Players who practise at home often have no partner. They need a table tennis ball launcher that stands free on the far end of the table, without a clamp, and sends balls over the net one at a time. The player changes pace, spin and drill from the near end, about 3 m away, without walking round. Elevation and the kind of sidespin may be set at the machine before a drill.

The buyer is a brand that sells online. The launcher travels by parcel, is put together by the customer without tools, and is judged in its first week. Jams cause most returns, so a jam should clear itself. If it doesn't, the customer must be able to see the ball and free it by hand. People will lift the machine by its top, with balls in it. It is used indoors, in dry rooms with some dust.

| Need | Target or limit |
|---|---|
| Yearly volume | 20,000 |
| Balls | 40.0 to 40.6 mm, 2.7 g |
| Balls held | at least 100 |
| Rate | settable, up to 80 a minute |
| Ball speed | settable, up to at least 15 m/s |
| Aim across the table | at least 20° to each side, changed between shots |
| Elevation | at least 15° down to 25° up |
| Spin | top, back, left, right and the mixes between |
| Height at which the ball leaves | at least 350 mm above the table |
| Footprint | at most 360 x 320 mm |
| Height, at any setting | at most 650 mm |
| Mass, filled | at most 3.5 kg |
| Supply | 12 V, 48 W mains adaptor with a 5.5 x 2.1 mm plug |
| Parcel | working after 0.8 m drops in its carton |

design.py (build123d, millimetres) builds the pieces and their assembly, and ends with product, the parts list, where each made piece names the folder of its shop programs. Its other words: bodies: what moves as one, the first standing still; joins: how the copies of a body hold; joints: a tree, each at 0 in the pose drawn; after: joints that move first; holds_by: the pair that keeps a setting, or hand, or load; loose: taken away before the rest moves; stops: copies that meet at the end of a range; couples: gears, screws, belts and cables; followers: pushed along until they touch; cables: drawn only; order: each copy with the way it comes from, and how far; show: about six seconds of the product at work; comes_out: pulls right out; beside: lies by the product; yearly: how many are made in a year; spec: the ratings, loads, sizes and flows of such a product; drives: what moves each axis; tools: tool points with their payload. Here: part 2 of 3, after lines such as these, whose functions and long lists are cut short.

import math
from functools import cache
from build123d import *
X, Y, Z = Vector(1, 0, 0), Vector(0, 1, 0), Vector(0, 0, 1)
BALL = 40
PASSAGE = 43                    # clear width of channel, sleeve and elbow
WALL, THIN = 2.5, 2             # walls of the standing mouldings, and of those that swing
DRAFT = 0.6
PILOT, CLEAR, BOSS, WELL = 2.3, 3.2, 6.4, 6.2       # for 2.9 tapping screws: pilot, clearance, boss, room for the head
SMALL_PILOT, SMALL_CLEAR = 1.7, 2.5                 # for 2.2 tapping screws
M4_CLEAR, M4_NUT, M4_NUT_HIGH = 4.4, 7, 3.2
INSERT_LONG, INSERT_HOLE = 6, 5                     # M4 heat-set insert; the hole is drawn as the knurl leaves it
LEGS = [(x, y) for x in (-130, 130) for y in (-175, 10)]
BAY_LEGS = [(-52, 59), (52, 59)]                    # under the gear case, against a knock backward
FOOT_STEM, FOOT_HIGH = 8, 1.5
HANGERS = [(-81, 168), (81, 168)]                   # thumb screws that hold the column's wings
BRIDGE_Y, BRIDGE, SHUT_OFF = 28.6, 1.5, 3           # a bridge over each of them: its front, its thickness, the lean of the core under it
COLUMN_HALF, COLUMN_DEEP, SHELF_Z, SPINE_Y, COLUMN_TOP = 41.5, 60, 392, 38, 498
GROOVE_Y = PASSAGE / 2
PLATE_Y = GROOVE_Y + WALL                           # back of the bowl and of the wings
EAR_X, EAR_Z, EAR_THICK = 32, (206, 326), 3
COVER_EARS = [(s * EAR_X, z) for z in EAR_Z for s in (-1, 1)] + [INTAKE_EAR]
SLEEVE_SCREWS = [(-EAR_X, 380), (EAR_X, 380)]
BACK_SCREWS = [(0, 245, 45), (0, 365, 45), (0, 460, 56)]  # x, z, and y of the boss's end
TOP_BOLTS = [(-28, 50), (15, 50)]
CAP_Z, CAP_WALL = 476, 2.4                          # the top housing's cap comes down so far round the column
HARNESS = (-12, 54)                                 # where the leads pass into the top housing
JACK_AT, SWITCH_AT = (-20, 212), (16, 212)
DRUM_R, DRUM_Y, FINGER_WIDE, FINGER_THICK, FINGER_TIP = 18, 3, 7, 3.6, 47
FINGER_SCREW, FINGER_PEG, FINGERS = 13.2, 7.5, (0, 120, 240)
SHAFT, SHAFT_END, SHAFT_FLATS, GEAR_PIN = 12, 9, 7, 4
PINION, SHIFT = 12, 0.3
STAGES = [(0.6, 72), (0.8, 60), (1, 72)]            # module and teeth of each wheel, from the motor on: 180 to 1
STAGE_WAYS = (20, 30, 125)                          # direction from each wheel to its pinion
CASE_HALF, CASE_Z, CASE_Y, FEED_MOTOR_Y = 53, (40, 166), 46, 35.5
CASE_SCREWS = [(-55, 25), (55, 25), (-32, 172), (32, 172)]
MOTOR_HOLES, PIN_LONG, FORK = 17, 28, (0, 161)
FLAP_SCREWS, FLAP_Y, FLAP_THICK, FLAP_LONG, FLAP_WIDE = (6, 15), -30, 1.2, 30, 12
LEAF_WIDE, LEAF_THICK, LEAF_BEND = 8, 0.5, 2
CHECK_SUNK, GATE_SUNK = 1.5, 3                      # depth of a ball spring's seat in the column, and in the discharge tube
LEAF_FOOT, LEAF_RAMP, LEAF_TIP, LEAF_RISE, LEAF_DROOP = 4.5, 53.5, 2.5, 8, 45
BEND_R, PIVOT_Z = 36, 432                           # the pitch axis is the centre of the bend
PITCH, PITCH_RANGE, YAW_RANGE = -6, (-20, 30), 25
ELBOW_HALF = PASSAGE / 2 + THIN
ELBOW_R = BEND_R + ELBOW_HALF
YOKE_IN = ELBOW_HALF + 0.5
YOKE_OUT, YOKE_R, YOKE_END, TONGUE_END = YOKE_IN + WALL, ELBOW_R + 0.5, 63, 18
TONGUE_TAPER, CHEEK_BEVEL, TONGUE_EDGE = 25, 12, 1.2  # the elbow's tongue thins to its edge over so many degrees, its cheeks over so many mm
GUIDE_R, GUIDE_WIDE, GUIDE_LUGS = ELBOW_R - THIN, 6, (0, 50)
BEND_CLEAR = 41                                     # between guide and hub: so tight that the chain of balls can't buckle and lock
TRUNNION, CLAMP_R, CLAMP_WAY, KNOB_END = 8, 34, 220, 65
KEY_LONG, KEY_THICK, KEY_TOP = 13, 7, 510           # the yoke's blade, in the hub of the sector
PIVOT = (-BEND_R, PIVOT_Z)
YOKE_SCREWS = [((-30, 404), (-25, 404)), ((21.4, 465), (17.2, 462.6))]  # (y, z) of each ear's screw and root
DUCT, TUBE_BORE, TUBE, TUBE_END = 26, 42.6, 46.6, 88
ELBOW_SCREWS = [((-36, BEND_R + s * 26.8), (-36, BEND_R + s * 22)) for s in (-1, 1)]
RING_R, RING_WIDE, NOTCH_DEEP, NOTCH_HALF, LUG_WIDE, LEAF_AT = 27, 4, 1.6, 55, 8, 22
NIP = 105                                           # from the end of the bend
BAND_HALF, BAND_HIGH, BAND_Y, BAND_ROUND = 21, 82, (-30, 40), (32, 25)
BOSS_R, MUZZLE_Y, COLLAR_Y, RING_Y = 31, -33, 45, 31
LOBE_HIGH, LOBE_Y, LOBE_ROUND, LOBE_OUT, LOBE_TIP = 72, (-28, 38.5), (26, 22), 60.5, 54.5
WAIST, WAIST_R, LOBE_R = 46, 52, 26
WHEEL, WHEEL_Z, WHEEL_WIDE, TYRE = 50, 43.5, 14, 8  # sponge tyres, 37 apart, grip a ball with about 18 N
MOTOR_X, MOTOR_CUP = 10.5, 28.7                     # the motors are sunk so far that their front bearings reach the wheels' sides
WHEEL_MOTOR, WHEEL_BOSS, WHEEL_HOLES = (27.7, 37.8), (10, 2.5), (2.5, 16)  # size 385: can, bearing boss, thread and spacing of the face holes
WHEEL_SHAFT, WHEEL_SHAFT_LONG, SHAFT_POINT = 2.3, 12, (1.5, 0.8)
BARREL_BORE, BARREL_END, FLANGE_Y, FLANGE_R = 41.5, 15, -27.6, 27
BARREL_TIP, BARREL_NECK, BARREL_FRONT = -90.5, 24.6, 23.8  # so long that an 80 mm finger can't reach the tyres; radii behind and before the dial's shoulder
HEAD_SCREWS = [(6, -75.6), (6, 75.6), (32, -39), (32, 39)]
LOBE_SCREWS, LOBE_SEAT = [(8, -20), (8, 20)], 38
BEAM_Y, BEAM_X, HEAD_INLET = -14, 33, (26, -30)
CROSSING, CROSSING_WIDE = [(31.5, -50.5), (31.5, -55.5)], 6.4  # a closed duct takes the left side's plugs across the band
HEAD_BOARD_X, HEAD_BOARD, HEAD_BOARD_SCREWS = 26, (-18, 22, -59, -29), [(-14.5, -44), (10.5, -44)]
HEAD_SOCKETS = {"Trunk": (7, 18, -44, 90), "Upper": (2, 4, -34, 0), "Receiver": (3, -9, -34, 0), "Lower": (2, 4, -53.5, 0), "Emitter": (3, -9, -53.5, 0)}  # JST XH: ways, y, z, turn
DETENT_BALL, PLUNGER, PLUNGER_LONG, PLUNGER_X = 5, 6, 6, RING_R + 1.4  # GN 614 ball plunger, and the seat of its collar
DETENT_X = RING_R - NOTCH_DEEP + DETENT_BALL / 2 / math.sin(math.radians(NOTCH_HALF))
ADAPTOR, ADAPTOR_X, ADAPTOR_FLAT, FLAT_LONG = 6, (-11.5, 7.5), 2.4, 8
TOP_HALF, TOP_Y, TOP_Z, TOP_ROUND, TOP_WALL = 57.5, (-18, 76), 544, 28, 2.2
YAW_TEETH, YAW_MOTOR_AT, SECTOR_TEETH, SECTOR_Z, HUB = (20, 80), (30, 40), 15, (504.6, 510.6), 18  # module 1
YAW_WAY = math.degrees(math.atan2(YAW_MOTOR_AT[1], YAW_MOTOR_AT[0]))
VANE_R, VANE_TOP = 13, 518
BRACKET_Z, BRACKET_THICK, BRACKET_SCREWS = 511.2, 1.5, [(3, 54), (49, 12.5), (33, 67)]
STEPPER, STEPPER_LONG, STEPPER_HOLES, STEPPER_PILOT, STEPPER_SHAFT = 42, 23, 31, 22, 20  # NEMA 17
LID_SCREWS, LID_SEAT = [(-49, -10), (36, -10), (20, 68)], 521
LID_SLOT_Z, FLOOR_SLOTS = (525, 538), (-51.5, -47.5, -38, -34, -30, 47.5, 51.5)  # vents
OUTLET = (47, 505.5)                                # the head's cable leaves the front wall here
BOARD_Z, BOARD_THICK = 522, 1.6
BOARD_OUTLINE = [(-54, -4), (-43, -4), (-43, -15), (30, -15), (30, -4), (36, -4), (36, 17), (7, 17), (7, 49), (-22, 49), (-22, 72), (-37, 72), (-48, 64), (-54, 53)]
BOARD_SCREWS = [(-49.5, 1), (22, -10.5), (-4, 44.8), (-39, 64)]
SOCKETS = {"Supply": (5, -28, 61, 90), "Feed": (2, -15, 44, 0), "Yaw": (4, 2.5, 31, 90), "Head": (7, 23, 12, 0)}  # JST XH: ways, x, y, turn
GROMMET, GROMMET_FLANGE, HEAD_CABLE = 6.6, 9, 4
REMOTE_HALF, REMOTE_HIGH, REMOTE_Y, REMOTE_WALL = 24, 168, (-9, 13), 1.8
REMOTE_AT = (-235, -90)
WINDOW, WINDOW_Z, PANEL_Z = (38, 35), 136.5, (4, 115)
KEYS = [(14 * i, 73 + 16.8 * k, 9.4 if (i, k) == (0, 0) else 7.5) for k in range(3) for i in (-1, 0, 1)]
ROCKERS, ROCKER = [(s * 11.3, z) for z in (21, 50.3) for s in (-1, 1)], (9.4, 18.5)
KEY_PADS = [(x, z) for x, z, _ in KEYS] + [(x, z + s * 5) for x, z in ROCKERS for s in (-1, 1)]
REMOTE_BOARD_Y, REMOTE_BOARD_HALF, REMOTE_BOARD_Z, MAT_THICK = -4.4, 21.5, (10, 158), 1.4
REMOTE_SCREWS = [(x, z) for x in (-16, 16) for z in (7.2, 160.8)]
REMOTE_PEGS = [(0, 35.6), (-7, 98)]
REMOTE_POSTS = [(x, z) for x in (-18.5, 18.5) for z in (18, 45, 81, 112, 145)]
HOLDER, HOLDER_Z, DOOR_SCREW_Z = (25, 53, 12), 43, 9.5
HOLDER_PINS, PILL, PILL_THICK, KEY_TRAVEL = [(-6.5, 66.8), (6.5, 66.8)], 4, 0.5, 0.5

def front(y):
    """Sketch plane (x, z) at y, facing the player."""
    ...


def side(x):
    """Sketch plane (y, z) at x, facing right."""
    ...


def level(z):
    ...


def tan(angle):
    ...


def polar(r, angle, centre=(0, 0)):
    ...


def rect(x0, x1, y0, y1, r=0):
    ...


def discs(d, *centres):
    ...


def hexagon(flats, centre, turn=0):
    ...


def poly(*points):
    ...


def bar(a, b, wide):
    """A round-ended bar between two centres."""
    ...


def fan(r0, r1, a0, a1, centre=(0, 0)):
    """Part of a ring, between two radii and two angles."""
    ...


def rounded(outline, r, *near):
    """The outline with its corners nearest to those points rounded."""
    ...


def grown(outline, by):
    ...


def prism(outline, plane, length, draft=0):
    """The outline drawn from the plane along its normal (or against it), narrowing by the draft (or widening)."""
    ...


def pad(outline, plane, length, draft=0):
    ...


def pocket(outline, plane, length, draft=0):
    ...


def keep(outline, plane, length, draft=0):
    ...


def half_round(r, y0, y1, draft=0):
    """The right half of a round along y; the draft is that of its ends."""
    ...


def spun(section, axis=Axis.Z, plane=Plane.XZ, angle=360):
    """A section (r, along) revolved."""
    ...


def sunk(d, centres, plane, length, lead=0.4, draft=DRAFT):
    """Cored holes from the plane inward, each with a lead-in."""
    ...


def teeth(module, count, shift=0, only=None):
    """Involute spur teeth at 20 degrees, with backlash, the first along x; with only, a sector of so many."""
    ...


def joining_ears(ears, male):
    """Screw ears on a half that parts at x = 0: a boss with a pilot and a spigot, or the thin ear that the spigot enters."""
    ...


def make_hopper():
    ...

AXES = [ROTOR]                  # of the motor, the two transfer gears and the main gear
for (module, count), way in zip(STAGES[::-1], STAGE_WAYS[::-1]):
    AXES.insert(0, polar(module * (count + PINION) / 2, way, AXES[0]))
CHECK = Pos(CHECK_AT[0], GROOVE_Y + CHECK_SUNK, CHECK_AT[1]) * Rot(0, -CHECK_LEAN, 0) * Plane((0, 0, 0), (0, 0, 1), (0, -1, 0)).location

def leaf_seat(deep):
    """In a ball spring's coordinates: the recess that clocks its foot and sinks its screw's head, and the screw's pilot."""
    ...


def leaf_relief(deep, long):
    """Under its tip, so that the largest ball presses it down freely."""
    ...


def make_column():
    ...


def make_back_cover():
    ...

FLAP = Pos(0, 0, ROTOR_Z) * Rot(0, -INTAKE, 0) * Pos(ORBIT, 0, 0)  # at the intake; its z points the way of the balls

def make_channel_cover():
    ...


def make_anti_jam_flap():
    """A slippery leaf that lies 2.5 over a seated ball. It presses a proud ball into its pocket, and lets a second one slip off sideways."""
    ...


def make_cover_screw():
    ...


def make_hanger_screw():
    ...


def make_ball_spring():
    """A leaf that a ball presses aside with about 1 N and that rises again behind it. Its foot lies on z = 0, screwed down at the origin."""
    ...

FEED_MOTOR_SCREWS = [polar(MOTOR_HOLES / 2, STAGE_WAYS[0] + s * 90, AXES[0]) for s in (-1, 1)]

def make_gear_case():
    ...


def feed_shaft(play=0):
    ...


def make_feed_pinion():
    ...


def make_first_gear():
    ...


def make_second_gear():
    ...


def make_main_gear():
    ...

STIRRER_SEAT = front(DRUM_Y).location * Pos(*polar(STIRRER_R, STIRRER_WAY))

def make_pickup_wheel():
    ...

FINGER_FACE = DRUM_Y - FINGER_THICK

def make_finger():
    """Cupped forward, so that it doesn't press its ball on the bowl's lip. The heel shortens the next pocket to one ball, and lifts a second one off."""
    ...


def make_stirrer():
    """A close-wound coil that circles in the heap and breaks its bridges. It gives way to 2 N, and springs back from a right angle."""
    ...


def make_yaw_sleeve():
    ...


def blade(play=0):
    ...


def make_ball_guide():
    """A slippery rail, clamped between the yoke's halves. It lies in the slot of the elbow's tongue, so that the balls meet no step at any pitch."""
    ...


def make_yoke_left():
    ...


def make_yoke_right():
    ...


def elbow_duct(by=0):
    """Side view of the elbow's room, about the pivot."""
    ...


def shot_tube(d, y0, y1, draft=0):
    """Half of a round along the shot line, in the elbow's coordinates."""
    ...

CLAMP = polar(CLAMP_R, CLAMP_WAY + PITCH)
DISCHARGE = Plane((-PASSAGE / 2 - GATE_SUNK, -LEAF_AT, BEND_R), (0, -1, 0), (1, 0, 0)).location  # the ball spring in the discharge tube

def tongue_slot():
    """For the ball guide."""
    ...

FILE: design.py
def elbow_half(left):
    inner, hub, ring = PASSAGE / 2, GUIDE_R - BEND_CLEAR, RING_Y - NIP
    with BuildPart() as half:
        pad(elbow_duct(THIN), side(0), ELBOW_HALF, DRAFT)
        pocket(grown(elbow_duct(), 0.2), side(0), inner, DRAFT)
        tip = polar(70, TONGUE_END)
        pocket(poly((0, 0), tip, (80, tip[1]), (80, -20), (-40, -20), (-40, BEND_R - ELBOW_HALF), (-5, BEND_R - ELBOW_HALF)), side(0), ELBOW_HALF, DRAFT)
        with BuildSketch() as taper:
            with BuildLine():
                arc = ThreePointArc(*[polar(ELBOW_R - TONGUE_EDGE - part * (THIN - TONGUE_EDGE), TONGUE_END - 1 + part * TONGUE_TAPER) for part in (0, 0.5, 1)])
                Polyline(arc @ 1, (0, 0), arc @ 0)
            make_face()
        pocket(taper.sketch_local, side(0), inner, DRAFT)
        bevel = poly((-1, inner - 1), (CHEEK_BEVEL, inner - 1), (CHEEK_BEVEL, inner), (-1, ELBOW_HALF - TONGUE_EDGE))
        pocket(bevel, Plane((0, 0, 0), (0, *polar(1, TONGUE_END + 90)), (0, *polar(1, TONGUE_END))), GUIDE_R - 3)
        add(tongue_slot(), mode=Mode.SUBTRACT)
        pad(discs(2 * hub) + rect(-DUCT + 1, 0, 0, hub), side(inner), THIN)
        sill = [(0, hub), (1 - DUCT, BEND_R - inner)]
        pad(discs(2 * hub) + poly(*sill, *[(y, z - THIN - 0.3) for y, z in sill[::-1]]), side(inner), -inner, DRAFT)
        pocket(discs(2 * hub - 2 * THIN - 0.6) + fan(0, hub + 1, 190, 270), side(inner), -inner, -DRAFT)  # open below, where no ball runs
        add(shot_tube(TUBE, 1 - DUCT, -TUBE_END, DRAFT))
        add(shot_tube(2 * RING_R, ring + RING_WIDE / 2, ring - RING_WIDE / 2, DRAFT))
        for a in range(-90, 91, 45):  # notches of the roll detent
            root = RING_R - NOTCH_DEEP
            notch = poly((root, 0), (root + 3, -3 * tan(NOTCH_HALF)), (root + 3, 3 * tan(NOTCH_HALF)))
            pocket(Pos(0, BEND_R) * Rot(0, 0, a) * notch, front(ring + RING_WIDE), 2 * RING_WIDE)
        if left:
            way = CLAMP_WAY + PITCH
            pad(poly(polar(hub - 1, way + 90), polar(8, way + 90, CLAMP), polar(8, way - 90, CLAMP), polar(hub - 1, way - 90)) + discs(17, CLAMP), side(inner), THIN)
            pad(discs(15, CLAMP), side(ELBOW_HALF), YOKE_IN - ELBOW_HALF)
            pad(discs(13, CLAMP) - hexagon(7.94, CLAMP), side(inner), -3)
            pocket(discs(5.3, CLAMP), side(inner), 3)
            # A blister and a blind boss take the ball spring's foot and screw: no metal comes through the wall.
            pad(rect(-LEAF_AT - 2 * LEAF_FOOT - 10 * GATE_SUNK + 3, -LEAF_AT + LEAF_FOOT + 2, BEND_R - LEAF_WIDE / 2 - 2, BEND_R + LEAF_WIDE / 2 + 2, 2), side(inner), GATE_SUNK + 1.6, DRAFT)
            pad(discs(5, (-LEAF_AT, BEND_R)), side(inner + GATE_SUNK), 7.7, DRAFT)
        else:  # the lug that ends the head's roll
            pad(rect(ring - 10, ring - 6.6, BEND_R - LUG_WIDE / 2, BEND_R + LUG_WIDE / 2), side(inner), 5)
        joining_ears(ELBOW_SCREWS, left)
        mouth = THIN - DUCT
        bore = poly((0, mouth + 1), (TUBE_BORE / 2 + 1.2, mouth + 1), (TUBE_BORE / 2, mouth - 5), (TUBE_BORE / 2, -TUBE_END), (0, -TUBE_END))
        add(Pos(0, 0, BEND_R) * spun(bore, Axis.Y, Plane.XY) & prism(rect(-TUBE_END, 0, BEND_R - inner, BEND_R + inner), side(0), inner), mode=Mode.SUBTRACT)
        pad(discs(14), side(ELBOW_HALF), 0.3)
        pad(discs(TRUNNION), side(ELBOW_HALF), YOKE_OUT + 0.2 - ELBOW_HALF)
        pad(discs(9.4), side(inner), -INSERT_LONG - 1, DRAFT)
        sunk(INSERT_HOLE, [(0, 0)], side(inner - INSERT_LONG - 1), INSERT_LONG + 1, 0.2, 0)  # the pivot's insert is set from inside
        pocket(discs(M4_CLEAR), side(inner), 10, -DRAFT)
        if left:
            pocket(rect(-TUBE_END, 3 - DUCT, BEND_R - LEAF_WIDE / 2 - 0.3, BEND_R + LEAF_WIDE / 2 + 0.3), side(inner), -3)
            mirror(about=Plane.YZ, mode=Mode.REPLACE)
            add([DISCHARGE * recess for recess in (*leaf_seat(GATE_SUNK), leaf_relief(GATE_SUNK, 12))], mode=Mode.SUBTRACT)
    return half.part


def make_elbow_left():
    return elbow_half(True)


def make_elbow_right():
    return elbow_half(False)


KNOB_LONG, KNOB, KNOB_NECK, KNOB_GRIP, KNOB_HOLE = KNOB_END - YOKE_OUT - 1, 14, 10, 14, 16


def make_pitch_knob():
    neck = KNOB_LONG - KNOB_GRIP
    with BuildPart() as knob:
        add(spun(poly((0, 0), (KNOB_NECK / 2 - 0.3, 0), (KNOB_NECK / 2, 0.3), (KNOB_NECK / 2, neck - 2), (KNOB / 2, neck), (KNOB / 2, KNOB_LONG - 1), (KNOB / 2 - 1, KNOB_LONG), (0, KNOB_LONG))))
        pocket(discs(5), level(0), KNOB_HOLE - 3)  # M5
        add(spun(poly((0, 0), (2.1, 0), (2.1, KNOB_HOLE), (0, KNOB_HOLE + 2.1 / tan(59)))), mode=Mode.SUBTRACT)
    return knob.part


# ---------------------------------------------------------------- head

def lozenge(ys, high, radii, by):
    """Side view of the band or of a side cover, grown by so much."""
    y0, y1, z = ys[0] - by, ys[1] + by, high + by
    return rounded(rounded(rect(y0, y1, -z, z), radii[0] + by, (y0, -z), (y0, z)), radii[1] + by, (y1, -z), (y1, z))


def band_body(inset=0):
    with BuildPart() as body:
        pad(lozenge(BAND_Y, BAND_HIGH, BAND_ROUND, -inset), side(0), BAND_HALF - inset, DRAFT)
        if not inset:
            fillet(body.edges().group_by(Axis.X)[-1], 1.2)
        add(half_round(BOSS_R - inset, BAND_Y[0] + inset if inset else MUZZLE_Y, BAND_Y[1] - inset, DRAFT))
        if not inset:
            fillet([e for e in body.edges() if e.bounding_box().max.Y < MUZZLE_Y + 1 and e.bounding_box().max.X > 1], 1.2)
    return body.part


def motor_screws(z):
    return [(s * WHEEL_HOLES[1] / 2, z) for s in (-1, 1)]


def head_half(left):
    """The left half carries the lower motor, the right half the upper one."""
    plate, room, motor = BAND_HALF - THIN, band_body(THIN), -WHEEL_Z if left else WHEEL_Z
    ring = (RING_Y - RING_WIDE / 2 - 0.4, RING_Y + RING_WIDE / 2 + 0.4)
    with BuildPart() as half:
        add(band_body())
        add(room, mode=Mode.SUBTRACT)
        add(half_round(TUBE / 2 + 2.4, BAND_Y[1] - 1, COLLAR_Y, DRAFT))
        # Ribs hold the barrel's flange, and the ring of the discharge tube.
        for y0, y1 in ((FLANGE_Y + THIN + 0.35, FLANGE_Y + THIN + 1.7), (ring[0] - 1.4, ring[0]), (ring[1], ring[1] + 1.4)):
            add(prism(rect(y0, y1, -28, 28), side(0), BOSS_R, -DRAFT) & band_body(THIN / 2))
        pad(rect(FLANGE_Y - 1, FLANGE_Y + THIN + 1, -1.5, 1.5), side(FLANGE_R - 2), BOSS_R - FLANGE_R + 1)
        if left:
            for s in (-1, 1):  # the roll stops
                pad(rect(ring[0] - 8, ring[0] - 1, s * 24.2, s * 26.6), side(LUG_WIDE / 2), plate - LUG_WIDE / 2 + 1, -DRAFT)
        add(half_round(BOSS_R - THIN, MUZZLE_Y - 2, BAND_Y[0] + 0.5, DRAFT), mode=Mode.SUBTRACT)
        add(half_round(BARREL_BORE / 2 + THIN + 0.15, MUZZLE_Y, 0), mode=Mode.SUBTRACT)
        add(half_round(BARREL_NECK + 0.15, MUZZLE_Y, FLANGE_Y), mode=Mode.SUBTRACT)
        add(half_round(TUBE / 2 + 0.2, 10, COLLAR_Y), mode=Mode.SUBTRACT)

        pocket(rect(ring[0] - 2, ring[1] + 2, -3.6, 3.6), side(0), PLUNGER_X, DRAFT / 2)
        pad(discs(PLUNGER + 3.6, (RING_Y, 0)), side(PLUNGER_X), PLUNGER_LONG + 2, DRAFT)
        sunk(PLUNGER - 0.08, [(RING_Y, 0)], side(PLUNGER_X), PLUNGER_LONG + 0.2, 0.2, 0)
        pad(discs(BOSS, (BEAM_Y, 0)), side(BOSS_R - 1.5), BEAM_X - BOSS_R + 1.5)
        pocket(discs(3.05, (BEAM_Y, 0)), side(BEAM_X), -6)  # 3 mm diode
        add(prism(discs(BOSS + 0.3, *LOBE_SCREWS), side(plate), LOBE_SEAT - plate, DRAFT) - band_body(THIN / 2))
        sunk(PILOT, LOBE_SCREWS, side(LOBE_SEAT), -12.5)
        pad(discs(MOTOR_CUP + 2 * THIN, (0, motor)), side(MOTOR_X - THIN), plate - MOTOR_X + THIN, -2)
        pocket(discs(MOTOR_CUP, (0, motor)), side(MOTOR_X), BAND_HALF - MOTOR_X, -2)
        pocket(discs(WHEEL_BOSS[0] + 0.2, (0, motor)) + discs(2.7, *motor_screws(motor)), side(MOTOR_X), -THIN)  # size 385 motor; its adaptor passes too
        pad(bar(*CROSSING, CROSSING_WIDE + 3.2), side(plate), -plate, DRAFT)
        pocket(bar(*CROSSING, CROSSING_WIDE), side(0), BAND_HALF, -DRAFT)

        if left:
            pad(discs(BOSS + 0.4, *HEAD_SCREWS), side(plate), -plate, DRAFT)
            pad(discs(4.8, *HEAD_SCREWS), side(0), -0.8)
            sunk(PILOT, HEAD_SCREWS, side(-0.8), plate + 0.8, 0.3)
            mirror(about=Plane.YZ, mode=Mode.REPLACE)
        else:
            pad(discs(WELL + 3.6, *HEAD_SCREWS), side(plate), -plate, DRAFT)
            pocket(discs(WELL - 0.4, *HEAD_SCREWS), side(WALL + 0.5), BAND_HALF, -DRAFT)
            pocket(discs(5, *HEAD_SCREWS), side(0), 1)
            pocket(discs(CLEAR, *HEAD_SCREWS), side(0), 4)
            pad(discs(5, *HEAD_BOARD_SCREWS), side(BAND_HALF), HEAD_BOARD_X - BAND_HALF, DRAFT)
            sunk(SMALL_PILOT, HEAD_BOARD_SCREWS, side(HEAD_BOARD_X), -5.7, 0.3)
    return half.part


def make_head_left():
    return head_half(True)


def make_head_right():
    return head_half(False)


def make_head_board():
    with BuildPart() as board:
        pad(rect(*HEAD_BOARD, 2), level(0), BOARD_THICK)
        pocket(discs(SMALL_CLEAR, *HEAD_BOARD_SCREWS), level(0), BOARD_THICK)
    return board.part


def lobe_face(inset=0):
    """Front view of a side cover: a hollow waist between two lobes."""
    waist, x = (WAIST + WAIST_R, 0), LOBE_OUT - LOBE_R
    lobe = (x, math.sqrt((WAIST_R + LOBE_R) ** 2 - (waist[0] - x) ** 2))
    inflection = math.degrees(math.atan2(-lobe[1], waist[0] - x))
    to_tip = math.dist(lobe, (LOBE_TIP, LOBE_HIGH))
    leave = math.degrees(math.atan2(LOBE_HIGH - lobe[1], LOBE_TIP - x) - math.acos(LOBE_R / to_tip))
    crown = [polar(LOBE_R - inset, a, lobe) for a in (inflection, 0, leave)]
    tip = polar(40, leave + 90, crown[2])
    flip = lambda p: (p[0], -p[1])
    with BuildSketch() as face:
        with BuildLine():
            ThreePointArc(flip(crown[0]), (WAIST - inset, 0), crown[0])
            ThreePointArc(*crown)
            ThreePointArc(*map(flip, crown))
            Polyline(crown[2], tip, (0, tip[1]), (0, -tip[1]), flip(tip), flip(crown[2]))
        make_face()
    return face.sketch


def lobe_body(inset=0):
    with BuildPart() as body:
        pad(lozenge(LOBE_Y, LOBE_HIGH, LOBE_ROUND, -inset), side(BAND_HALF), LOBE_OUT, DRAFT)
        keep(lobe_face(inset), front(50), 100)
        if not inset:
            fillet([e for e in body.edges() if e.bounding_box().min.X > WAIST - 1 and not (e.geom_type == GeomType.LINE and abs((e % 0).Y) > 0.99 and abs(e.center().Z) < LOBE_HIGH - 5)], 1.6)
    return body.part


def grommet_notch(at, rim):
    """A U from the rim to a grommet's centre, in a sketch whose first axis leads away from the rim."""
    return bar((rim - 5, at[1]), at, GROMMET)


def side_cover(inlet):
    with BuildPart() as cover:
        add(lobe_body())
        add(lobe_body(THIN), mode=Mode.SUBTRACT)
        add(half_round(BOSS_R + 0.2, -50, 50), mode=Mode.SUBTRACT)
        add(prism(discs(WELL + 3.4, *LOBE_SCREWS), side(LOBE_SEAT), 30, -DRAFT) & lobe_body(THIN / 2))
        pocket(discs(WELL, *LOBE_SCREWS), side(LOBE_SEAT + THIN), 30, -DRAFT)
        pocket(discs(CLEAR, *LOBE_SCREWS), side(LOBE_SEAT), THIN)
        for y in (-6, 0, 6, 12, 18):  # vents for the motor
            pocket(bar((y, -7), (y, 7), 2), side(WAIST - 3), 8, -DRAFT)
        if inlet:
            pocket(grommet_notch(HEAD_INLET, BAND_HALF), front(LOBE_Y[1] + 1), 4)
    return cover.part


def make_side_cover_left():
    return side_cover(False)


def make_side_cover_right():
    return side_cover(True)


def barrel_slots():
    """Open to the rear: for the wheels above and below, and for the light beam at the sides."""
    def slot(half, start):
        return poly((-half, start), (half, start), (half + 0.5, BARREL_END + 1), (-half - 0.5, BARREL_END + 1))
    return [prism(slot(WHEEL_WIDE / 2 + 1, -19), level(-30), 60), Rot(0, 90, 0) * prism(slot(2, BEAM_Y - 2), level(-30), 60)]


def make_barrel():
    r, flange = BARREL_BORE / 2, FLANGE_Y + THIN
    with BuildPart() as barrel:
        add(spun(poly((r + 0.9, BARREL_TIP), (BARREL_FRONT - 0.65, BARREL_TIP), (BARREL_FRONT, BAND_Y[0]), (BARREL_NECK, BAND_Y[0]), (BARREL_NECK, FLANGE_Y),
                      (FLANGE_R, FLANGE_Y), (FLANGE_R, flange), (r + THIN, flange),
                      (r + THIN - 0.45, BARREL_END), (r + 0.6, BARREL_END), (r - 0.2, BARREL_END - 3)), Axis.Y, Plane.XY))
        for s in (-1, 1):
            pocket(rect(s * (FLANGE_R - 2.2), s * 30, -1.7, 1.7), front(FLANGE_Y), -THIN)
        add(barrel_slots(), mode=Mode.SUBTRACT)
    return barrel.part


def make_dial():
    r, face = BOSS_R - THIN - 0.15, MUZZLE_Y + 0.5
    with BuildPart() as dial:
        pad(discs(2 * r) - discs(2 * BARREL_FRONT + 0.2), front(BAND_Y[0]), BAND_Y[0] - face)
        chamfer(dial.edges().group_by(Axis.Y)[0], 0.6)
        for a in range(0, 360, 45):  # one tick for each kind of spin
            pocket(Rot(0, 0, a) * rect(r - 4.2 if a % 90 == 0 else r - 3.2, r - 1.6, -0.5, 0.5), front(face), -0.4)
    return dial.part


# The wheel's pieces are drawn about z, which points to the motor.
def adaptor_flat(play=0):
    return discs(ADAPTOR + play) & rect(-5, ADAPTOR_FLAT + play / 2, -5, 5)


def make_wheel_hub():
    rim, tip = WHEEL - 2 * TYRE, ADAPTOR_X[0]
    with BuildPart() as hub:
        for way in (-1, 1):
            pad(discs(rim), level(0), way * WHEEL_WIDE / 2, DRAFT)
            pocket(discs(rim - 2 * THIN - 0.2), level(way * THIN / 2), way * WHEEL_WIDE / 2, -DRAFT)
        pad(discs(ADAPTOR + 4.4), level(0), tip - THIN, DRAFT)
        pocket(adaptor_flat(0.04), level(tip), THIN - tip, -DRAFT)  # the screw draws the socket's floor square onto the adaptor
        pocket(discs(ADAPTOR + 0.22), level(tip + FLAT_LONG - 0.3), FLAT_LONG, -DRAFT)
        pocket(discs(CLEAR), level(tip), -THIN)
        pocket(discs(5, *[polar(10, a) for a in range(0, 360, 60)]), level(-2), 4)
    return hub.part


def make_tyre():
    rim, half = WHEEL / 2 - TYRE, WHEEL_WIDE / 2
    edge = rim - half * tan(DRAFT)
    with BuildPart() as tyre:
        add(spun(rounded(poly((edge, -half), (WHEEL / 2, -half), (WHEEL / 2, half), (edge, half), (rim, 0)), 1, (WHEEL / 2, -half), (WHEEL / 2, half))))
    return tyre.part


ADAPTOR_TAPPED, ADAPTOR_DRILLED = 6.3, 7.5
ADAPTOR_BORE = 2.28  # H7: a press fit on the 2.3 mm shaft of a size 385 motor
BORE_REAMED, BORE_DRILL, BORE_DRILLED = 8.3, 2.2, 8.8  # the motor's shaft is pressed in until its point seats in the drill's cone


def make_wheel_adaptor():
    tip, end = ADAPTOR_X
    drilled = lambda d, z, deep: spun(poly((0, z), (d / 2, z), (d / 2, z + deep), (0, z + deep + math.copysign(d / 2 / tan(59), deep))))
    with BuildPart() as adaptor:
        add(spun(poly((0, tip), (ADAPTOR / 2 - 0.3, tip), (ADAPTOR / 2, tip + 0.3), (ADAPTOR / 2, end), (0, end))))
        pocket(rect(ADAPTOR_FLAT, 5, -5, 5), level(tip), FLAT_LONG)
        add([drilled(2.5, tip, ADAPTOR_DRILLED), drilled(BORE_DRILL, end, -BORE_DRILLED)], mode=Mode.SUBTRACT)
        pocket(discs(ADAPTOR_BORE), level(end), -BORE_REAMED)
        pocket(discs(3), level(tip), ADAPTOR_TAPPED)  # M3
    return adaptor.part


# ---------------------------------------------------------------- top housing

def top_plan(inset):
    half, (y0, y1) = TOP_HALF - inset, (TOP_Y[0] + inset, TOP_Y[1] - inset)
    return rounded(rounded(rect(-half, half, y0, y1), TOP_ROUND - inset, (-half, y1), (half, y1)), 3.2 - inset, (-half, y0), (half, y0))


def lid_body(inset=0):
    return prism(top_plan(inset), level(TOP_Z - inset), COLUMN_TOP - TOP_Z + inset, -DRAFT)


def lid_notch(by=0):
    return bar((OUTLET[0], COLUMN_TOP - 5), OUTLET, GROMMET + 2 * by)


def lid_vents():
    """In the rear wall: notches at the rim let air in."""
    return [prism(rect(x - 1.5, x + 1.5, TOP_Y[1] - 4, TOP_Y[1] + 3), level(COLUMN_TOP), 12, 1) for x in range(-24, 9, 8)]


def lid_slots():
    """Under the roof: they let out the air that the yaw motor (2 W) and the board (1.2 W) have warmed."""
    return [prism(bar((x, LID_SLOT_Z[0]), (x, LID_SLOT_Z[1]), 3), front(TOP_Y[1] - TOP_WALL - 0.5), -TOP_WALL - 2, -1) for x in range(-24, 25, 8)]


def make_top_lid():
    with BuildPart() as lid:
        add(lid_body())
        fillet(lid.edges().group_by(Axis.Z)[-1], 1.2)
        add(lid_body(TOP_WALL), mode=Mode.SUBTRACT)
        pad(discs(BOSS, *LID_SCREWS), level(LID_SEAT), TOP_Z - TOP_WALL - LID_SEAT, -DRAFT)
        sunk(PILOT, LID_SCREWS, level(LID_SEAT), TOP_Z - TOP_WALL - LID_SEAT)
        pocket(lid_notch(), front(TOP_Y[0] - 2), -6)
        add(lid_vents() + lid_slots(), mode=Mode.SUBTRACT)
    return lid.part


def make_top_base():
    floor = COLUMN_TOP + WALL
    with BuildPart() as base:
        pad(top_plan(TOP_WALL - 0.25), level(COLUMN_TOP), WALL)
        pad(rect(OUTLET[0] - GROMMET / 2 + 0.15, OUTLET[0] + GROMMET / 2 - 0.15, TOP_Y[0] - 0.4, TOP_Y[0] + TOP_WALL), level(COLUMN_TOP), WALL)
        pad(rect(OUTLET[0] - GROMMET / 2 + 0.15, OUTLET[0] + GROMMET / 2 - 0.15, floor, OUTLET[1] - 2) - discs(GROMMET, OUTLET), front(TOP_Y[0] - 0.3), -TOP_WALL + 0.2)
        pad(discs(HUB + 5), level(floor), SECTOR_Z[0] - floor, DRAFT)
        sunk(HUB + 0.25, [(0, 0)], level(SECTOR_Z[0]), -10)
        pad(discs(10, YAW_MOTOR_AT), level(floor), SECTOR_Z[0] - 0.5 - floor, DRAFT)  # keeps the pinion on its shaft
        pocket(discs(6.6, YAW_MOTOR_AT), level(SECTOR_Z[0]), COLUMN_TOP - SECTOR_Z[0], DRAFT)
        for screws, top in ((BRACKET_SCREWS, BRACKET_Z), (BOARD_SCREWS, BOARD_Z)):
            pad(discs(BOSS - 0.4, *screws), level(top), floor - top, -DRAFT)
            sunk(PILOT, screws, level(top), floor - top)
        pad(discs(WELL + 3, *LID_SCREWS), level(LID_SEAT), floor - LID_SEAT, -DRAFT)
        pocket(discs(WELL - 0.4, *LID_SCREWS), level(LID_SEAT - WALL), COLUMN_TOP - LID_SEAT + WALL, -DRAFT)
        pocket(discs(CLEAR, *LID_SCREWS), level(LID_SEAT), -WALL)
        pocket(discs(M4_CLEAR, *TOP_BOLTS), level(COLUMN_TOP), WALL)
        pocket(rect(HARNESS[0] - 8, HARNESS[0] + 8, HARNESS[1] - 5, HARNESS[1] + 5, 2), level(COLUMN_TOP), WALL)
        for x in FLOOR_SLOTS:  # air comes in here
            pocket(bar((x, 20), (x, 40 if abs(x) > COLUMN_HALF else 32), 2.2), level(COLUMN_TOP), WALL)

        # The robot may be carried by this housing: a cap grips the column's top, and its cheeks run forward as gussets.
        cheek, back, toe = COLUMN_HALF + 0.8, COLUMN_DEEP + 0.3, TOP_Y[0] + 4
        cap = rect(-cheek - CAP_WALL, cheek + CAP_WALL, toe - 1, back + CAP_WALL) - rect(-cheek, cheek, TOP_Y[0], back)
        gusset = poly((toe, COLUMN_TOP), (SPINE_Y - CAP_WALL, CAP_Z), (TOP_Y[1], CAP_Z), (TOP_Y[1], COLUMN_TOP))
        add(prism(cap, level(COLUMN_TOP), CAP_Z - COLUMN_TOP, DRAFT) & prism(gusset, side(-TOP_HALF), 2 * TOP_HALF))
        for s in (-1, 1):  # it bears high on the column's front, and low on the rear edges of its side walls
            pad(rect(s * (cheek - 7), s * (cheek + 1), SPINE_Y - CAP_WALL, SPINE_Y), level(COLUMN_TOP), -8, DRAFT)
            pad(poly((COLUMN_DEEP, COLUMN_TOP), (COLUMN_DEEP, CAP_Z + 1.5), (back + 0.6, CAP_Z), (back + 0.6, COLUMN_TOP)), side(s * (cheek - 3.5)), s * 4.5)
    return base.part


def make_yaw_sector():
    low, high = SECTOR_Z
    with BuildPart() as sector:
        pad(Rot(0, 0, YAW_WAY) * teeth(1, YAW_TEETH[1], only=SECTOR_TEETH), level(low), high - low)
        pocket(discs(YAW_TEETH[1] - 7.5), level(low + WALL), high - low)
        pad(discs(HUB + 4), level(low), WALL)
        pad(discs(HUB), level(low), high - low, DRAFT)
        pad(discs(HUB), level(low), COLUMN_TOP + 0.2 - low, DRAFT)
        chamfer(sector.edges().group_by(Axis.Z)[0], 0.4)
        add(blade(0.04), mode=Mode.SUBTRACT)
        for s in (-1, 1):  # the hub is cored beside the blade
            pocket(discs(HUB - 3) & rect(s * (KEY_THICK / 2 + 1.6), s * HUB, -HUB, HUB), level(high), -9, DRAFT)
        # The vane's edge passes the home sensor when the head looks straight ahead.
        pad(fan(VANE_R - 0.9, VANE_R + 0.9, YAW_WAY, 90), level(low), VANE_TOP - low, DRAFT)
        pad(fan(HUB / 2 + 1, VANE_R + 0.9, YAW_WAY, 90), level(low), WALL)
    return sector.part


def stepper_shaft(play=0):
    return discs(5 + play) & rect(-3, 2 + play / 2, -3, 3)


def make_yaw_pinion():
    low, high = SECTOR_Z
    with BuildPart() as pinion:
        pad(teeth(1, YAW_TEETH[0]), level(low), high - low)
        pocket(discs(YAW_TEETH[0] - 6.5) - discs(9), level(low), 3.5, DRAFT)
        pocket(stepper_shaft(-0.08), level(low), high - low)  # pressed on the motor's 5 mm shaft with its flat
    return pinion.part


STEPPER_SCREWS = [(YAW_MOTOR_AT[0] + i * STEPPER_HOLES / 2, YAW_MOTOR_AT[1] + k * STEPPER_HOLES / 2) for i in (-1, 1) for k in (-1, 1)]
BRACKET_OUTLINE = [(9, 19, 3), (43.5, 19, 1), (43.5, 7, 4), (54, 7, 4), (54, 61, 12), (38.5, 61, 1), (38.5, 72, 5), (27.5, 72, 5), (27.5, 61, 1),
                   (-2.5, 61, 4), (-2.5, 49, 4), (9, 49, 1)]  # x, y and radius of each corner


def make_motor_bracket():
    outline = poly(*[c[:2] for c in BRACKET_OUTLINE])
    for x, y, r in BRACKET_OUTLINE:
        outline = rounded(outline, r, (x, y))
    with BuildPart() as bracket:
        pad(outline, level(0), BRACKET_THICK)
        pocket(discs(STEPPER_PILOT + 0.2, YAW_MOTOR_AT) + discs(3.4, *STEPPER_SCREWS, *BRACKET_SCREWS), level(0), BRACKET_THICK)  # NEMA 17
    return bracket.part


def make_main_board():
    with BuildPart() as board:
        pad(rounded(poly(*BOARD_OUTLINE), 1, *BOARD_OUTLINE), level(0), BOARD_THICK)
        pocket(discs(CLEAR, *BOARD_SCREWS), level(0), BOARD_THICK)
    return board.part


# ---------------------------------------------------------------- remote

def remote_body(end, inset=0):
    """One shell's body, from the parting at y = 0 to its face at y = end."""
    outline = rect(-REMOTE_HALF + inset, REMOTE_HALF - inset, inset, REMOTE_HIGH - inset, 4 - inset)
    with BuildPart() as body:
        pad(outline, front(0), math.copysign(abs(end) - inset, -end), DRAFT)
        if not inset:
            fillet(body.edges().group_by(Axis.Y)[-1 if end > 0 else 0], 1.2)
    return body.part


def key_outlines(by=0):
    keys = [discs(d + 2 * by, (x, z)) for x, z, d in KEYS]
    keys += [rect(x - ROCKER[0] / 2 - by, x + ROCKER[0] / 2 + by, z - ROCKER[1] / 2 - by, z + ROCKER[1] / 2 + by, 1.5 + by) for x, z in ROCKERS]
    return Sketch([k.face() for k in keys])


MAT_Z = (REMOTE_BOARD_Z[0], PANEL_Z[1] - 0.5)


def make_remote_front():
    face, inside, mat = REMOTE_Y[0], REMOTE_Y[0] + REMOTE_WALL, REMOTE_BOARD_Y - MAT_THICK
    with BuildPart() as shell:
        add(remote_body(face))
        add(remote_body(face, REMOTE_WALL), mode=Mode.SUBTRACT)
        pocket(rect(-21.8, 21.8, *PANEL_Z, 4), front(face), -0.3)
        pocket(key_outlines(0.25), front(face), -REMOTE_WALL)
        window = rect(-WINDOW[0] / 2, WINDOW[0] / 2, WINDOW_Z - WINDOW[1] / 2, WINDOW_Z + WINDOW[1] / 2, 0.5)
        pocket(window, front(face), -REMOTE_WALL)
        pocket(window, front(inside - 0.8), REMOTE_WALL - 0.8, -65)
        for z in (35.6, 64, 81.4, 98.2, 113):  # ribs press the keymat on the board
            pad(rect(-REMOTE_BOARD_HALF, REMOTE_BOARD_HALF, z - 0.6, z + 0.6), front(inside), inside - mat)
        pad(discs(2, *REMOTE_PEGS), front(inside), inside - REMOTE_BOARD_Y - BOARD_THICK)
        pad(discs(5, *REMOTE_SCREWS), front(inside), inside - 1, DRAFT)
        sunk(SMALL_PILOT, REMOTE_SCREWS, front(1), 1 - inside, 0.3)
    return shell.part


def door_outline(by=0):
    return rect(-HOLDER[0] / 2 - 1 - by, HOLDER[0] / 2 + 1 + by, DOOR_SCREW_Z - 4.5 - by, HOLDER_Z + HOLDER[1] / 2 + 1 + by, 2)


def make_remote_back():
    face, inside = REMOTE_Y[1], REMOTE_Y[1] - REMOTE_WALL
    with BuildPart() as shell:
        add(remote_body(face))
        add(remote_body(face, REMOTE_WALL), mode=Mode.SUBTRACT)
        pad(discs(3, *REMOTE_POSTS), front(inside), inside - REMOTE_BOARD_Y - BOARD_THICK, DRAFT)
        pad(discs(7.4, *REMOTE_SCREWS), front(inside), inside - 1, DRAFT)
        pocket(discs(4.6, *REMOTE_SCREWS), front(2.8), 2.8 - face, -DRAFT)
        pocket(discs(SMALL_CLEAR, *REMOTE_SCREWS), front(1), -2)
        pad(rect(-8, 8, 1, DOOR_SCREW_Z + 4.5, 1), front(inside + 0.5), 2.2)
        pad(discs(5, (0, DOOR_SCREW_Z)), front(inside), 6, DRAFT)
        low, high = HOLDER_Z - HOLDER[1] / 2, HOLDER_Z + HOLDER[1] / 2  # ledges hold both ends of the cell holder down on the board
        ledges = rect(-16, 16, low - 3, low + 2.5) + (rect(-16, 16, high - 3, high + 3.5) - rect(-7, 7, low, REMOTE_HIGH))
        pad(ledges, front(inside + 0.5), inside + 0.5 - REMOTE_BOARD_Y - BOARD_THICK - HOLDER[2])
        pocket(door_outline(0.15), front(inside), -REMOTE_WALL)
        sunk(SMALL_PILOT, [(0, DOOR_SCREW_Z)], front(inside), 6, 0.3)
    return shell.part


def make_battery_door():  # a tongue under the shell at the top, a screw at the bottom
    inside, top = REMOTE_Y[1] - REMOTE_WALL, HOLDER_Z + HOLDER[1] / 2 + 1
    with BuildPart() as door:
        pad(door_outline(), front(inside), -REMOTE_WALL)
        pad(rect(-6, 6, top - 2.5, top + 2, 0.5), front(inside), 1.2)
        pocket(discs(SMALL_CLEAR, (0, DOOR_SCREW_Z)), front(inside), -REMOTE_WALL)
    return door.part


PILLS = [front(REMOTE_BOARD_Y - KEY_TRAVEL).location * Pos(*centre) for centre in KEY_PADS]


def make_pill():
    with BuildPart() as pill:
        pad(discs(PILL), level(0), PILL_THICK)
    return pill.part


def make_keymat():
    with BuildPart() as mat:
        pad(rect(-REMOTE_BOARD_HALF, REMOTE_BOARD_HALF, *MAT_Z, 2), front(REMOTE_BOARD_Y), MAT_THICK)
        pad(key_outlines(), front(REMOTE_BOARD_Y - MAT_THICK), REMOTE_BOARD_Y - MAT_THICK - REMOTE_Y[0] + 1.5)
        fillet(mat.edges().group_by(Axis.Y)[0], 0.6)
        pocket(key_outlines(1.2), front(REMOTE_BOARD_Y), 0.8)  # each key hangs in a 0.6 membrane, and carries a carbon pill
        add([seat * make_pill() for seat in PILLS], mode=Mode.SUBTRACT)
        pocket(discs(2.1, *REMOTE_PEGS) + discs(3, *HOLDER_PINS), front(REMOTE_BOARD_Y), MAT_THICK)
    return mat.part


def make_remote_board():
    with BuildPart() as board:
        pad(rect(-REMOTE_BOARD_HALF, REMOTE_BOARD_HALF, *REMOTE_BOARD_Z, 1), level(0), BOARD_THICK)
        pocket(discs(2.2, *REMOTE_PEGS), level(0), BOARD_THICK)
    return board.part


# ---------------------------------------------------------------- bought parts

def pan_screw(d, length, head, high, point):
    """Cross-recessed pan head on z = 0, the shank toward -z."""
    with BuildPart() as screw:
        add(spun(rounded(poly((0, -length), (d / 2 - point[0], -length), (d / 2, point[1] - length), (d / 2, 0), (head / 2, 0), (head / 2, high), (0, high)), high * 0.55, (head / 2, high))))
        pocket(rect(-d / 2, d / 2, -d / 8, d / 8) + rect(-d / 8, d / 8, -d / 2, d / 2), level(high), -high * 0.6)
    return screw.part


def tapping_screw(d, length):
    return pan_screw(d, length, 1.9 * d, 0.83 * d, (0.4 * d, 0.8 * d))


def machine_screw(d, length):
    return pan_screw(d, length, {2.5: 5, 3: 5.6, 4: 8}[d], {2.5: 2.1, 3: 2.4, 4: 3.1}[d], (0.11 * d, 0.12 * d))


def ring(bore, outside, z0, z1):
    with BuildPart() as part:
        pad(discs(outside) - discs(bore), level(z0), z1 - z0)
    return part.part


def nut(d, flats, high):
    with BuildPart() as part:
        pad(hexagon(flats, (0, 0)) - discs(d), level(0), high)
    return part.part


def stack(*steps):
    """Rounds on the z axis, each (diameter, from, to)."""
    with BuildPart() as part:
        for d, z0, z1 in steps:
            pad(discs(d), level(z0), z1 - z0)
    return part.part


def make_clamp_bolt():
    with BuildPart() as bolt:
        pad(hexagon(8, (0, 0)), level(0), 3.5)
        pad(discs(5), level(0), -16)
    return bolt.part


def make_ball():
    with BuildPart() as ball:
        Sphere(BALL / 2)
    return ball.part


def make_detent_ball():
    with BuildPart() as ball:
        Sphere(DETENT_BALL / 2)
    return ball.part


def make_plunger():
    with BuildPart() as plunger:
        add(stack((PLUNGER + 0.5, -1, 0), (PLUNGER, 0, PLUNGER_LONG)))
        pocket(discs(DETENT_BALL + 0.06), level(-1), PLUNGER_LONG)
    return plunger.part

def brushed_motor(d, long, boss, holes, shaft):
    """The face lies on z = 0, with two tapped holes on x; two solder tags stand at the back."""
    with BuildPart() as motor:
        add(stack((d, -long, 0), (boss[0], -long - 1.5, boss[1])))
        pocket(discs(holes[0], (-holes[1] / 2, 0), (holes[1] / 2, 0)), level(0), -3.6)
        for s in (-1, 1):
            pad(rect(s * TAG - 0.25, s * TAG + 0.25, -1, 1), level(-long), -2.5)
        pocket(discs(shaft + 0.06), level(boss[1]), 3 - long - boss[1] - 0.3)
        pocket(discs(d - 9.6), level(-4), 9 - long)
    return motor.part


def armature(d, long, shaft, end):
    with BuildPart() as rotor:
        add(stack((shaft, 3 - long, 2.7), (d - 10.2, 5.1 - long, -4.1)))
        add(Pos(0, 0, 2.7) * end)
    return rotor.part


def make_wheel_armature():
    r, long, (point, taper) = WHEEL_SHAFT / 2, WHEEL_SHAFT_LONG - 2.7, SHAFT_POINT
    return armature(*WHEEL_MOTOR, WHEEL_SHAFT, spun(poly((0, 0), (r, 0), (r, long - taper), (point / 2, long), (0, long))))


FEED_MOTOR, TAG = (33, 23), 9  # diameter and length of size 520; the tags' distance from the shaft


def make_stepper():
    half = STEPPER / 2
    with BuildPart() as motor:
        pad(rect(-half, half, -half, half) & Rot(0, 0, 45) * rect(-26.5, 26.5, -26.5, 26.5), level(0), -STEPPER_LONG)
        pad(discs(STEPPER_PILOT), level(0), 1.8)
        pocket(discs(3, *[(x - YAW_MOTOR_AT[0], y - YAW_MOTOR_AT[1]) for x, y in STEPPER_SCREWS]), level(0), -4.5)
        pocket(discs(5.06), level(2), 1 - STEPPER_LONG)
        pocket(discs(22.4), level(-6), 12 - STEPPER_LONG)
    return motor.part


def make_stepper_rotor():
    with BuildPart() as rotor:
        add(stack((5, 3 - STEPPER_LONG, 2), (22, 6.1 - STEPPER_LONG, -6.1)))
        pad(stepper_shaft(), level(2), STEPPER_SHAFT - 2)
    return rotor.part


def make_home_sensor():
    with BuildPart() as sensor:
        pad(rect(-3.1, 3.1, -6.8, 6.8), level(0), -10.3)
        pocket(rect(-4, 4, -2.5, 2.5), level(-2.5), -8)
    return sensor.part


def make_diode():
    with BuildPart() as diode:
        add(spun(rounded(poly((0, 0), (1.9, 0), (1.9, 1), (1.5, 1), (1.5, 5.2), (0, 5.2)), 1.4, (1.5, 5.2))))
        pad(rect(-1.5, 1.5, -0.25, 0.25), level(0), -4)
    return diode.part


def socket(ways):
    """JST XH header, with the two keyways in its front wall."""
    half = 1.25 * (ways - 1) + 2.45
    with BuildPart() as part:
        pad(rect(-half, half, -3.4, 2.35), level(0), 7)
        pocket(rect(0.8 - half, half - 0.8, -2.6, 1.55), level(2), 5)
        for s in (-1, 1):
            pocket(rect(s * (half - 2.6), s * (half - 1.4), 1, 3), level(3), 4)
    return part.part


def plug(ways):
    half = 1.25 * (ways - 1) + 2.45
    with BuildPart() as part:
        pad(rect(0.8 - half, half - 0.8, -2.62, 1.57), level(2), 7.8)
        for s in (-1, 1):
            pad(rect(s * (half - 2.5), s * (half - 1.5), 1, 2.2), level(3.2), 6.6)
    return part.part


def make_jack():
    with BuildPart() as jack:
        add(stack((10, 0, 2), (8, -8, 0), (6.5, -13, -8)))
        pocket(discs(5.7) - discs(2), level(2), -9)
    return jack.part


def make_switch():
    with BuildPart() as switch:
        pad(rect(-10.5, 10.5, -7.5, 7.5), level(0), 2)
        pad(rect(-9.5, 9.5, -6.35, 6.35), level(0), -11)
        pad(poly((-8, 2), (8, 2), (8, 5), (0, 3), (-8, 2.6)), front(5), 10)
        for s in (-1, 1):
            pad(rect(s * 3.1, s * 3.9, -2.4, 2.4), level(-11), -6.1)
            pad(poly((s * 9.5, -WALL), (s * 10.1, -WALL), (s * 9.5, -8)), front(2), 4)
    return switch.part


def make_grommet():
    """Strain-relief bush for a wall that lies between z = 0 and z = 2.4."""
    with BuildPart() as grommet:
        add(stack((GROMMET_FLANGE, -1.2, 0), (GROMMET, 0, 2.4), (GROMMET_FLANGE, 2.4, 3.6)))
        pocket(discs(HEAD_CABLE), level(-2), 6)
    return grommet.part


def make_display():
    with BuildPart() as display:
        pad(rect(-20.5, 20.5, -19, 19), level(0), REMOTE_BOARD_Y - REMOTE_Y[0] - REMOTE_WALL)
    return display.part


CELL_X, CELL_UP, CELL_LONG = 5.8, 6.4, 44.5  # AAA


def make_cell_holder():
    wide, long, high = HOLDER
    with BuildPart() as holder:
        pad(rect(-wide / 2, wide / 2, -long / 2, long / 2, 1), level(0), high)
        for s in (-1, 1):
            pocket(bar((s * CELL_X, CELL_UP), (s * CELL_X, 20), 10.6), front(CELL_LONG / 2), CELL_LONG)
    return holder.part


def placed(point, way, across=None):
    """A place whose z points that way."""
    return Plane(point, x_dir=across, z_dir=way).location


def meshing(turn, count, other, way):
    """How the other gear stands, in that direction from a gear whose first tooth is at turn."""
    return (way + 180 + (180 - (turn - way) * count) / other) % (360 / other)


# ---------------------------------------------------------------- places

FEED_TURNS = [0]
for (_, count), way in zip(STAGES[::-1], STAGE_WAYS[::-1]):
    FEED_TURNS.insert(0, meshing(FEED_TURNS[0], count, PINION, way))
GEARS = [Pos(x, 0, z) * Rot(0, -turn, 0) for (x, z), turn in zip(AXES, FEED_TURNS)]
ARMS = [GEARS[3] * Rot(0, -a, 0) for a in FINGERS]
FEED_FACE = placed((AXES[0][0], FEED_MOTOR_Y, AXES[0][1]), -Y, Vector(polar(1, STAGE_WAYS[0] + 90)[0], 0, polar(1, STAGE_WAYS[0] + 90)[1]))
YAW_PINION = Pos(*YAW_MOTOR_AT) * Rot(0, 0, meshing(YAW_WAY, YAW_TEETH[1], YAW_TEETH[0], YAW_WAY))
STEPPER_FACE = Pos(0, 0, BRACKET_Z + BRACKET_THICK) * Rot(180, 0, 0)
ELBOW = Pos(0, *PIVOT) * Rot(-PITCH, 0, 0)
HEAD = ELBOW * Pos(0, -NIP, BEND_R)
SIDES = [HEAD, HEAD * Rot(0, 180, 0)]           # the right side with the upper wheel, the left with the lower
WHEELS = [s * placed((0, 0, WHEEL_Z), X, Y) for s in SIDES]
WHEEL_FACES = [s * placed((MOTOR_X, 0, WHEEL_Z), -X, Y) for s in SIDES]
KNOB_SEAT = ELBOW * placed((-YOKE_OUT, *CLAMP), -X, Y)
SOCKET_AT = {name: Pos(x, y, BOARD_Z + BOARD_THICK) * Rot(0, 0, turn) for name, (_, x, y, turn) in SOCKETS.items()}
HEAD_BOARD_AT = side(HEAD_BOARD_X).location
HEAD_SOCKET_AT = {name: HEAD_BOARD_AT * Pos(y, z, BOARD_THICK) * Rot(0, 0, turn) for name, (_, y, z, turn) in HEAD_SOCKETS.items()}
WAYS = {name: ways for name, (ways, *_) in (SOCKETS | HEAD_SOCKETS).items()}
REMOTE = Pos(*REMOTE_AT)
CELL_BED = REMOTE * placed((0, REMOTE_BOARD_Y + BOARD_THICK, HOLDER_Z), Y, X)
SHOT = HEAD * Pos(0, -22, -0.9)  # the served ball, on the floor of the barrel
STACK_Y, STACK_Z = GROOVE_Y - BALL / 2, 179.2  # the lowest ball sits on the check spring
STACK = {"Orange": [STACK_Z + BALL * k for k in (0, 1, 4)], "White": [STACK_Z + BALL * k for k in (2, 3)]}
HEAP = {  # where the balls lie in the hopper
    "Orange": [(51, -63, 64), (75, -33, 76), (77, -97, 77), (-6, -116, 84), (-92, -43, 85), (-45, -127, 88), (53, -127, 89), (96, -130, 90),
        (-36, -86, 91), (-107, -85, 93), (-4, -156, 99), (120, -33, 100), (-50, -39, 103), (55, -83, 108), (21, -62, 111), (81, -23, 115),
        (18, -115, 116), (-24, -111, 120), (-81, -19, 120), (-88, -60, 121), (79, -112, 122), (124, 3, 123), (2, -90, 143), (96, -45, 145),
        (44, -81, 155), (25, -45, 157), (-60, -71, 162)],
    "White": [(-25, -42, 56), (-58, -62, 67), (-62, -21, 69), (-72, -98, 78), (31, -95, 78), (-94, -2, 86), (-99, -129, 89), (97, -64, 89),
        (101, 1, 90), (118, -97, 99), (-71, -155, 101), (-122, -160, 101), (-124, -23, 103), (49, -164, 104), (103, -166, 106), (-124, -113, 116),
        (-79, -105, 117), (125, -64, 125), (-33, -71, 128), (57, -50, 133), (-125, -43, 138), (-95, -87, 150), (87, -4, 151), (-125, -5, 151),
        (-62, -2, 154), (-82, -37, 156), (-21, -50, 160), (124, 5, 164)],
}


if __name__ == "__main__":
    tapping, small = tapping_screw(2.9, 9.5), tapping_screw(2.2, 6.5)
    m2_5x5, m3x5, m3x8, m4x10, m4x12 = machine_screw(2.5, 5), machine_screw(3, 5), machine_screw(3, 8), machine_screw(4, 10), machine_screw(4, 12)
    m4_nut, ball, leaf, grommet, diode = nut(4, M4_NUT, M4_NUT_HIGH), make_ball(), make_ball_spring(), make_grommet(), make_diode()
    foot, insert, pin, m3_washer, m4_washer = stack((12, 0, FOOT_HIGH), (FOOT_STEM + 0.3, FOOT_HIGH, 9)), ring(4, 5, -INSERT_LONG, 0), stack((GEAR_PIN, 0, PIN_LONG)), ring(3.2, 7, 0, 0.5), ring(4.3, 12, 0, 1)
    cover_screw, hanger_screw, finger = make_cover_screw(), make_hanger_screw(), make_finger()
    wheel_motor, wheel_armature = brushed_motor(*WHEEL_MOTOR, WHEEL_BOSS, WHEEL_HOLES, WHEEL_SHAFT), make_wheel_armature()
    hub, tyre, adaptor, detent_ball, plunger, pill = make_wheel_hub(), make_tyre(), make_wheel_adaptor(), make_detent_ball(), make_plunger(), make_pill()
    cell = stack((10.5, 0, CELL_LONG - 1.2), (3.7, CELL_LONG - 1.2, CELL_LONG))
    assembly = Compound(children=[
        make_hopper(),  # Hopper-1
        *[Pos(x, y, 0) * foot for x, y in LEGS + BAY_LEGS],  # Foot
        make_column(),  # Column-1
        *[placed((x, PLATE_Y - WALL, z), -Y) * hanger_screw for x, z in HANGERS],  # Hanger screw
        *[placed((x, BRIDGE_Y + BRIDGE, z), Y, Z) * m4_nut for x, z in HANGERS],  # Hanger nut
        make_channel_cover(),  # Channel cover-1
        *[placed((x, 0, z), -Y) * insert for x, z in COVER_EARS],  # Insert
        *[placed((x, -EAR_THICK, z), -Y) * cover_screw for x, z in COVER_EARS],  # Cover screw
        FLAP * make_anti_jam_flap(),  # Anti-jam flap-1
        *[FLAP * placed((0, FLAP_Y - FLAP_THICK, z), -Y) * small for z in FLAP_SCREWS],  # Flap screw
        CHECK * leaf,  # Ball spring-1
        CHECK * Pos(0, 0, LEAF_THICK) * small,  # Spring screw-1
        make_back_cover(),  # Back cover-1
        *[placed((x, end + WALL, z), Y) * tapping for x, z, end in BACK_SCREWS],  # Back screw
        placed((JACK_AT[0], COLUMN_DEEP + WALL, JACK_AT[1]), Y) * make_jack(),  # Jack-1
        placed((JACK_AT[0], COLUMN_DEEP, JACK_AT[1]), -Y) * nut(8, 13, 4),  # Jack nut-1
        placed((SWITCH_AT[0], COLUMN_DEEP + WALL, SWITCH_AT[1]), Y, X) * make_switch(),  # Switch-1

        make_gear_case(),  # Gear case-1
        *[placed((x, PLATE_Y + WALL, z), Y) * tapping for x, z in CASE_SCREWS],  # Case screw
        *[placed((x, PLATE_Y - 1, z), Y) * pin for x, z in AXES[1:3]],  # Gear pin
        FEED_FACE * brushed_motor(*FEED_MOTOR, (8, 1.7), (3, MOTOR_HOLES), 2),  # Feed motor-1
        GEARS[0] * placed((0, FEED_MOTOR_Y, 0), -Y, X) * armature(*FEED_MOTOR, 2, prism(feed_shaft(), level(0), 7.8)),  # Feed armature-1
        *[placed((x, FEED_MOTOR_Y - THIN, z), -Y) * m3x5 for x, z in FEED_MOTOR_SCREWS],  # Feed motor screw
        GEARS[0] * make_feed_pinion(),  # Feed pinion-1
        GEARS[1] * make_first_gear(),  # First gear-1
        GEARS[2] * make_second_gear(),  # Second gear-1
        GEARS[3] * make_main_gear(),  # Main gear-1
        GEARS[3] * make_pickup_wheel(),  # Pickup wheel-1
        GEARS[3] * placed((0, DRUM_Y, 0), -Y) * tapping,  # Pickup screw-1
        *[arm * finger for arm in ARMS],  # Finger
        GEARS[3] * STIRRER_SEAT * make_stirrer(),  # Stirring spring-1
        *[arm * placed((FINGER_SCREW, FINGER_FACE, 0), -Y) * tapping for arm in ARMS],  # Finger screw

        make_yaw_sleeve(),  # Yaw sleeve-1
        *[placed((x, -WALL, z), -Y) * tapping for x, z in SLEEVE_SCREWS],  # Sleeve screw
        make_yoke_left(),  # Yoke left-1
        make_yoke_right(),  # Yoke right-1
        make_ball_guide(),  # Ball guide-1
        *[placed((WALL + 0.5, *screw), X) * tapping for screw, _ in YOKE_SCREWS],  # Yoke screw
        ELBOW * make_elbow_left(),  # Elbow left-1
        ELBOW * make_elbow_right(),  # Elbow right-1
        *[ELBOW * placed((WALL + 0.5, *screw), X) * tapping for screw, _ in ELBOW_SCREWS],  # Elbow screw
        ELBOW * DISCHARGE * leaf,  # Ball spring-2
        ELBOW * DISCHARGE * Pos(0, 0, LEAF_THICK) * small,  # Spring screw-2
        *[ELBOW * placed((s * (PASSAGE / 2 - INSERT_LONG), 0, 0), -s * X) * insert for s in (-1, 1)],  # Pivot insert
        *[ELBOW * placed((s * (YOKE_OUT + 0.2), 0, 0), s * X) * m4_washer for s in (-1, 1)],  # Pivot washer
        *[ELBOW * placed((s * (YOKE_OUT + 1.2), 0, 0), s * X) * m4x12 for s in (-1, 1)],  # Pivot screw
        ELBOW * placed((-PASSAGE / 2, *CLAMP), X, Y) * make_clamp_bolt(),  # Clamp bolt-1
        KNOB_SEAT * ring(5.3, 10, 0, 1),  # Clamp washer-1
        KNOB_SEAT * Pos(0, 0, 1) * make_pitch_knob(),  # Pitch knob-1

        HEAD * make_head_left(),  # Head left-1
        HEAD * make_head_right(),  # Head right-1
        *[HEAD * placed((WALL + 0.5, y, z), X) * tapping for y, z in HEAD_SCREWS],  # Head screw
        SIDES[0] * make_side_cover_right(),  # Side cover right-1
        SIDES[1] * make_side_cover_left(),  # Side cover left-1
        *[s * placed((LOBE_SEAT + THIN, y, z), X) * tapping for s in SIDES for y, z in LOBE_SCREWS],  # Side screw
        HEAD * make_barrel(),  # Barrel-1
        HEAD * make_dial(),  # Dial-1
        *[s * Pos(DETENT_X, RING_Y, 0) * detent_ball for s in SIDES],  # Detent ball
        *[s * placed((PLUNGER_X, RING_Y, 0), X) * plunger for s in SIDES],  # Detent sleeve
        SIDES[0] * placed((BEAM_X + 1, BEAM_Y, 0), -X, Z) * diode,  # Beam receiver-1
        SIDES[1] * placed((BEAM_X + 1, BEAM_Y, 0), -X, Z) * diode,  # Beam emitter-1
        *[face * wheel_motor for face in WHEEL_FACES],  # Wheel motor
        *[face * wheel_armature for face in WHEEL_FACES],  # Wheel armature
        *[face * Pos(s * WHEEL_HOLES[1] / 2, 0, THIN) * m2_5x5 for face in WHEEL_FACES for s in (-1, 1)],  # Wheel motor screw
        *[wheel * adaptor for wheel in WHEELS],  # Wheel adaptor
        *[wheel * hub for wheel in WHEELS],  # Wheel hub
        *[wheel * tyre for wheel in WHEELS],  # Tyre
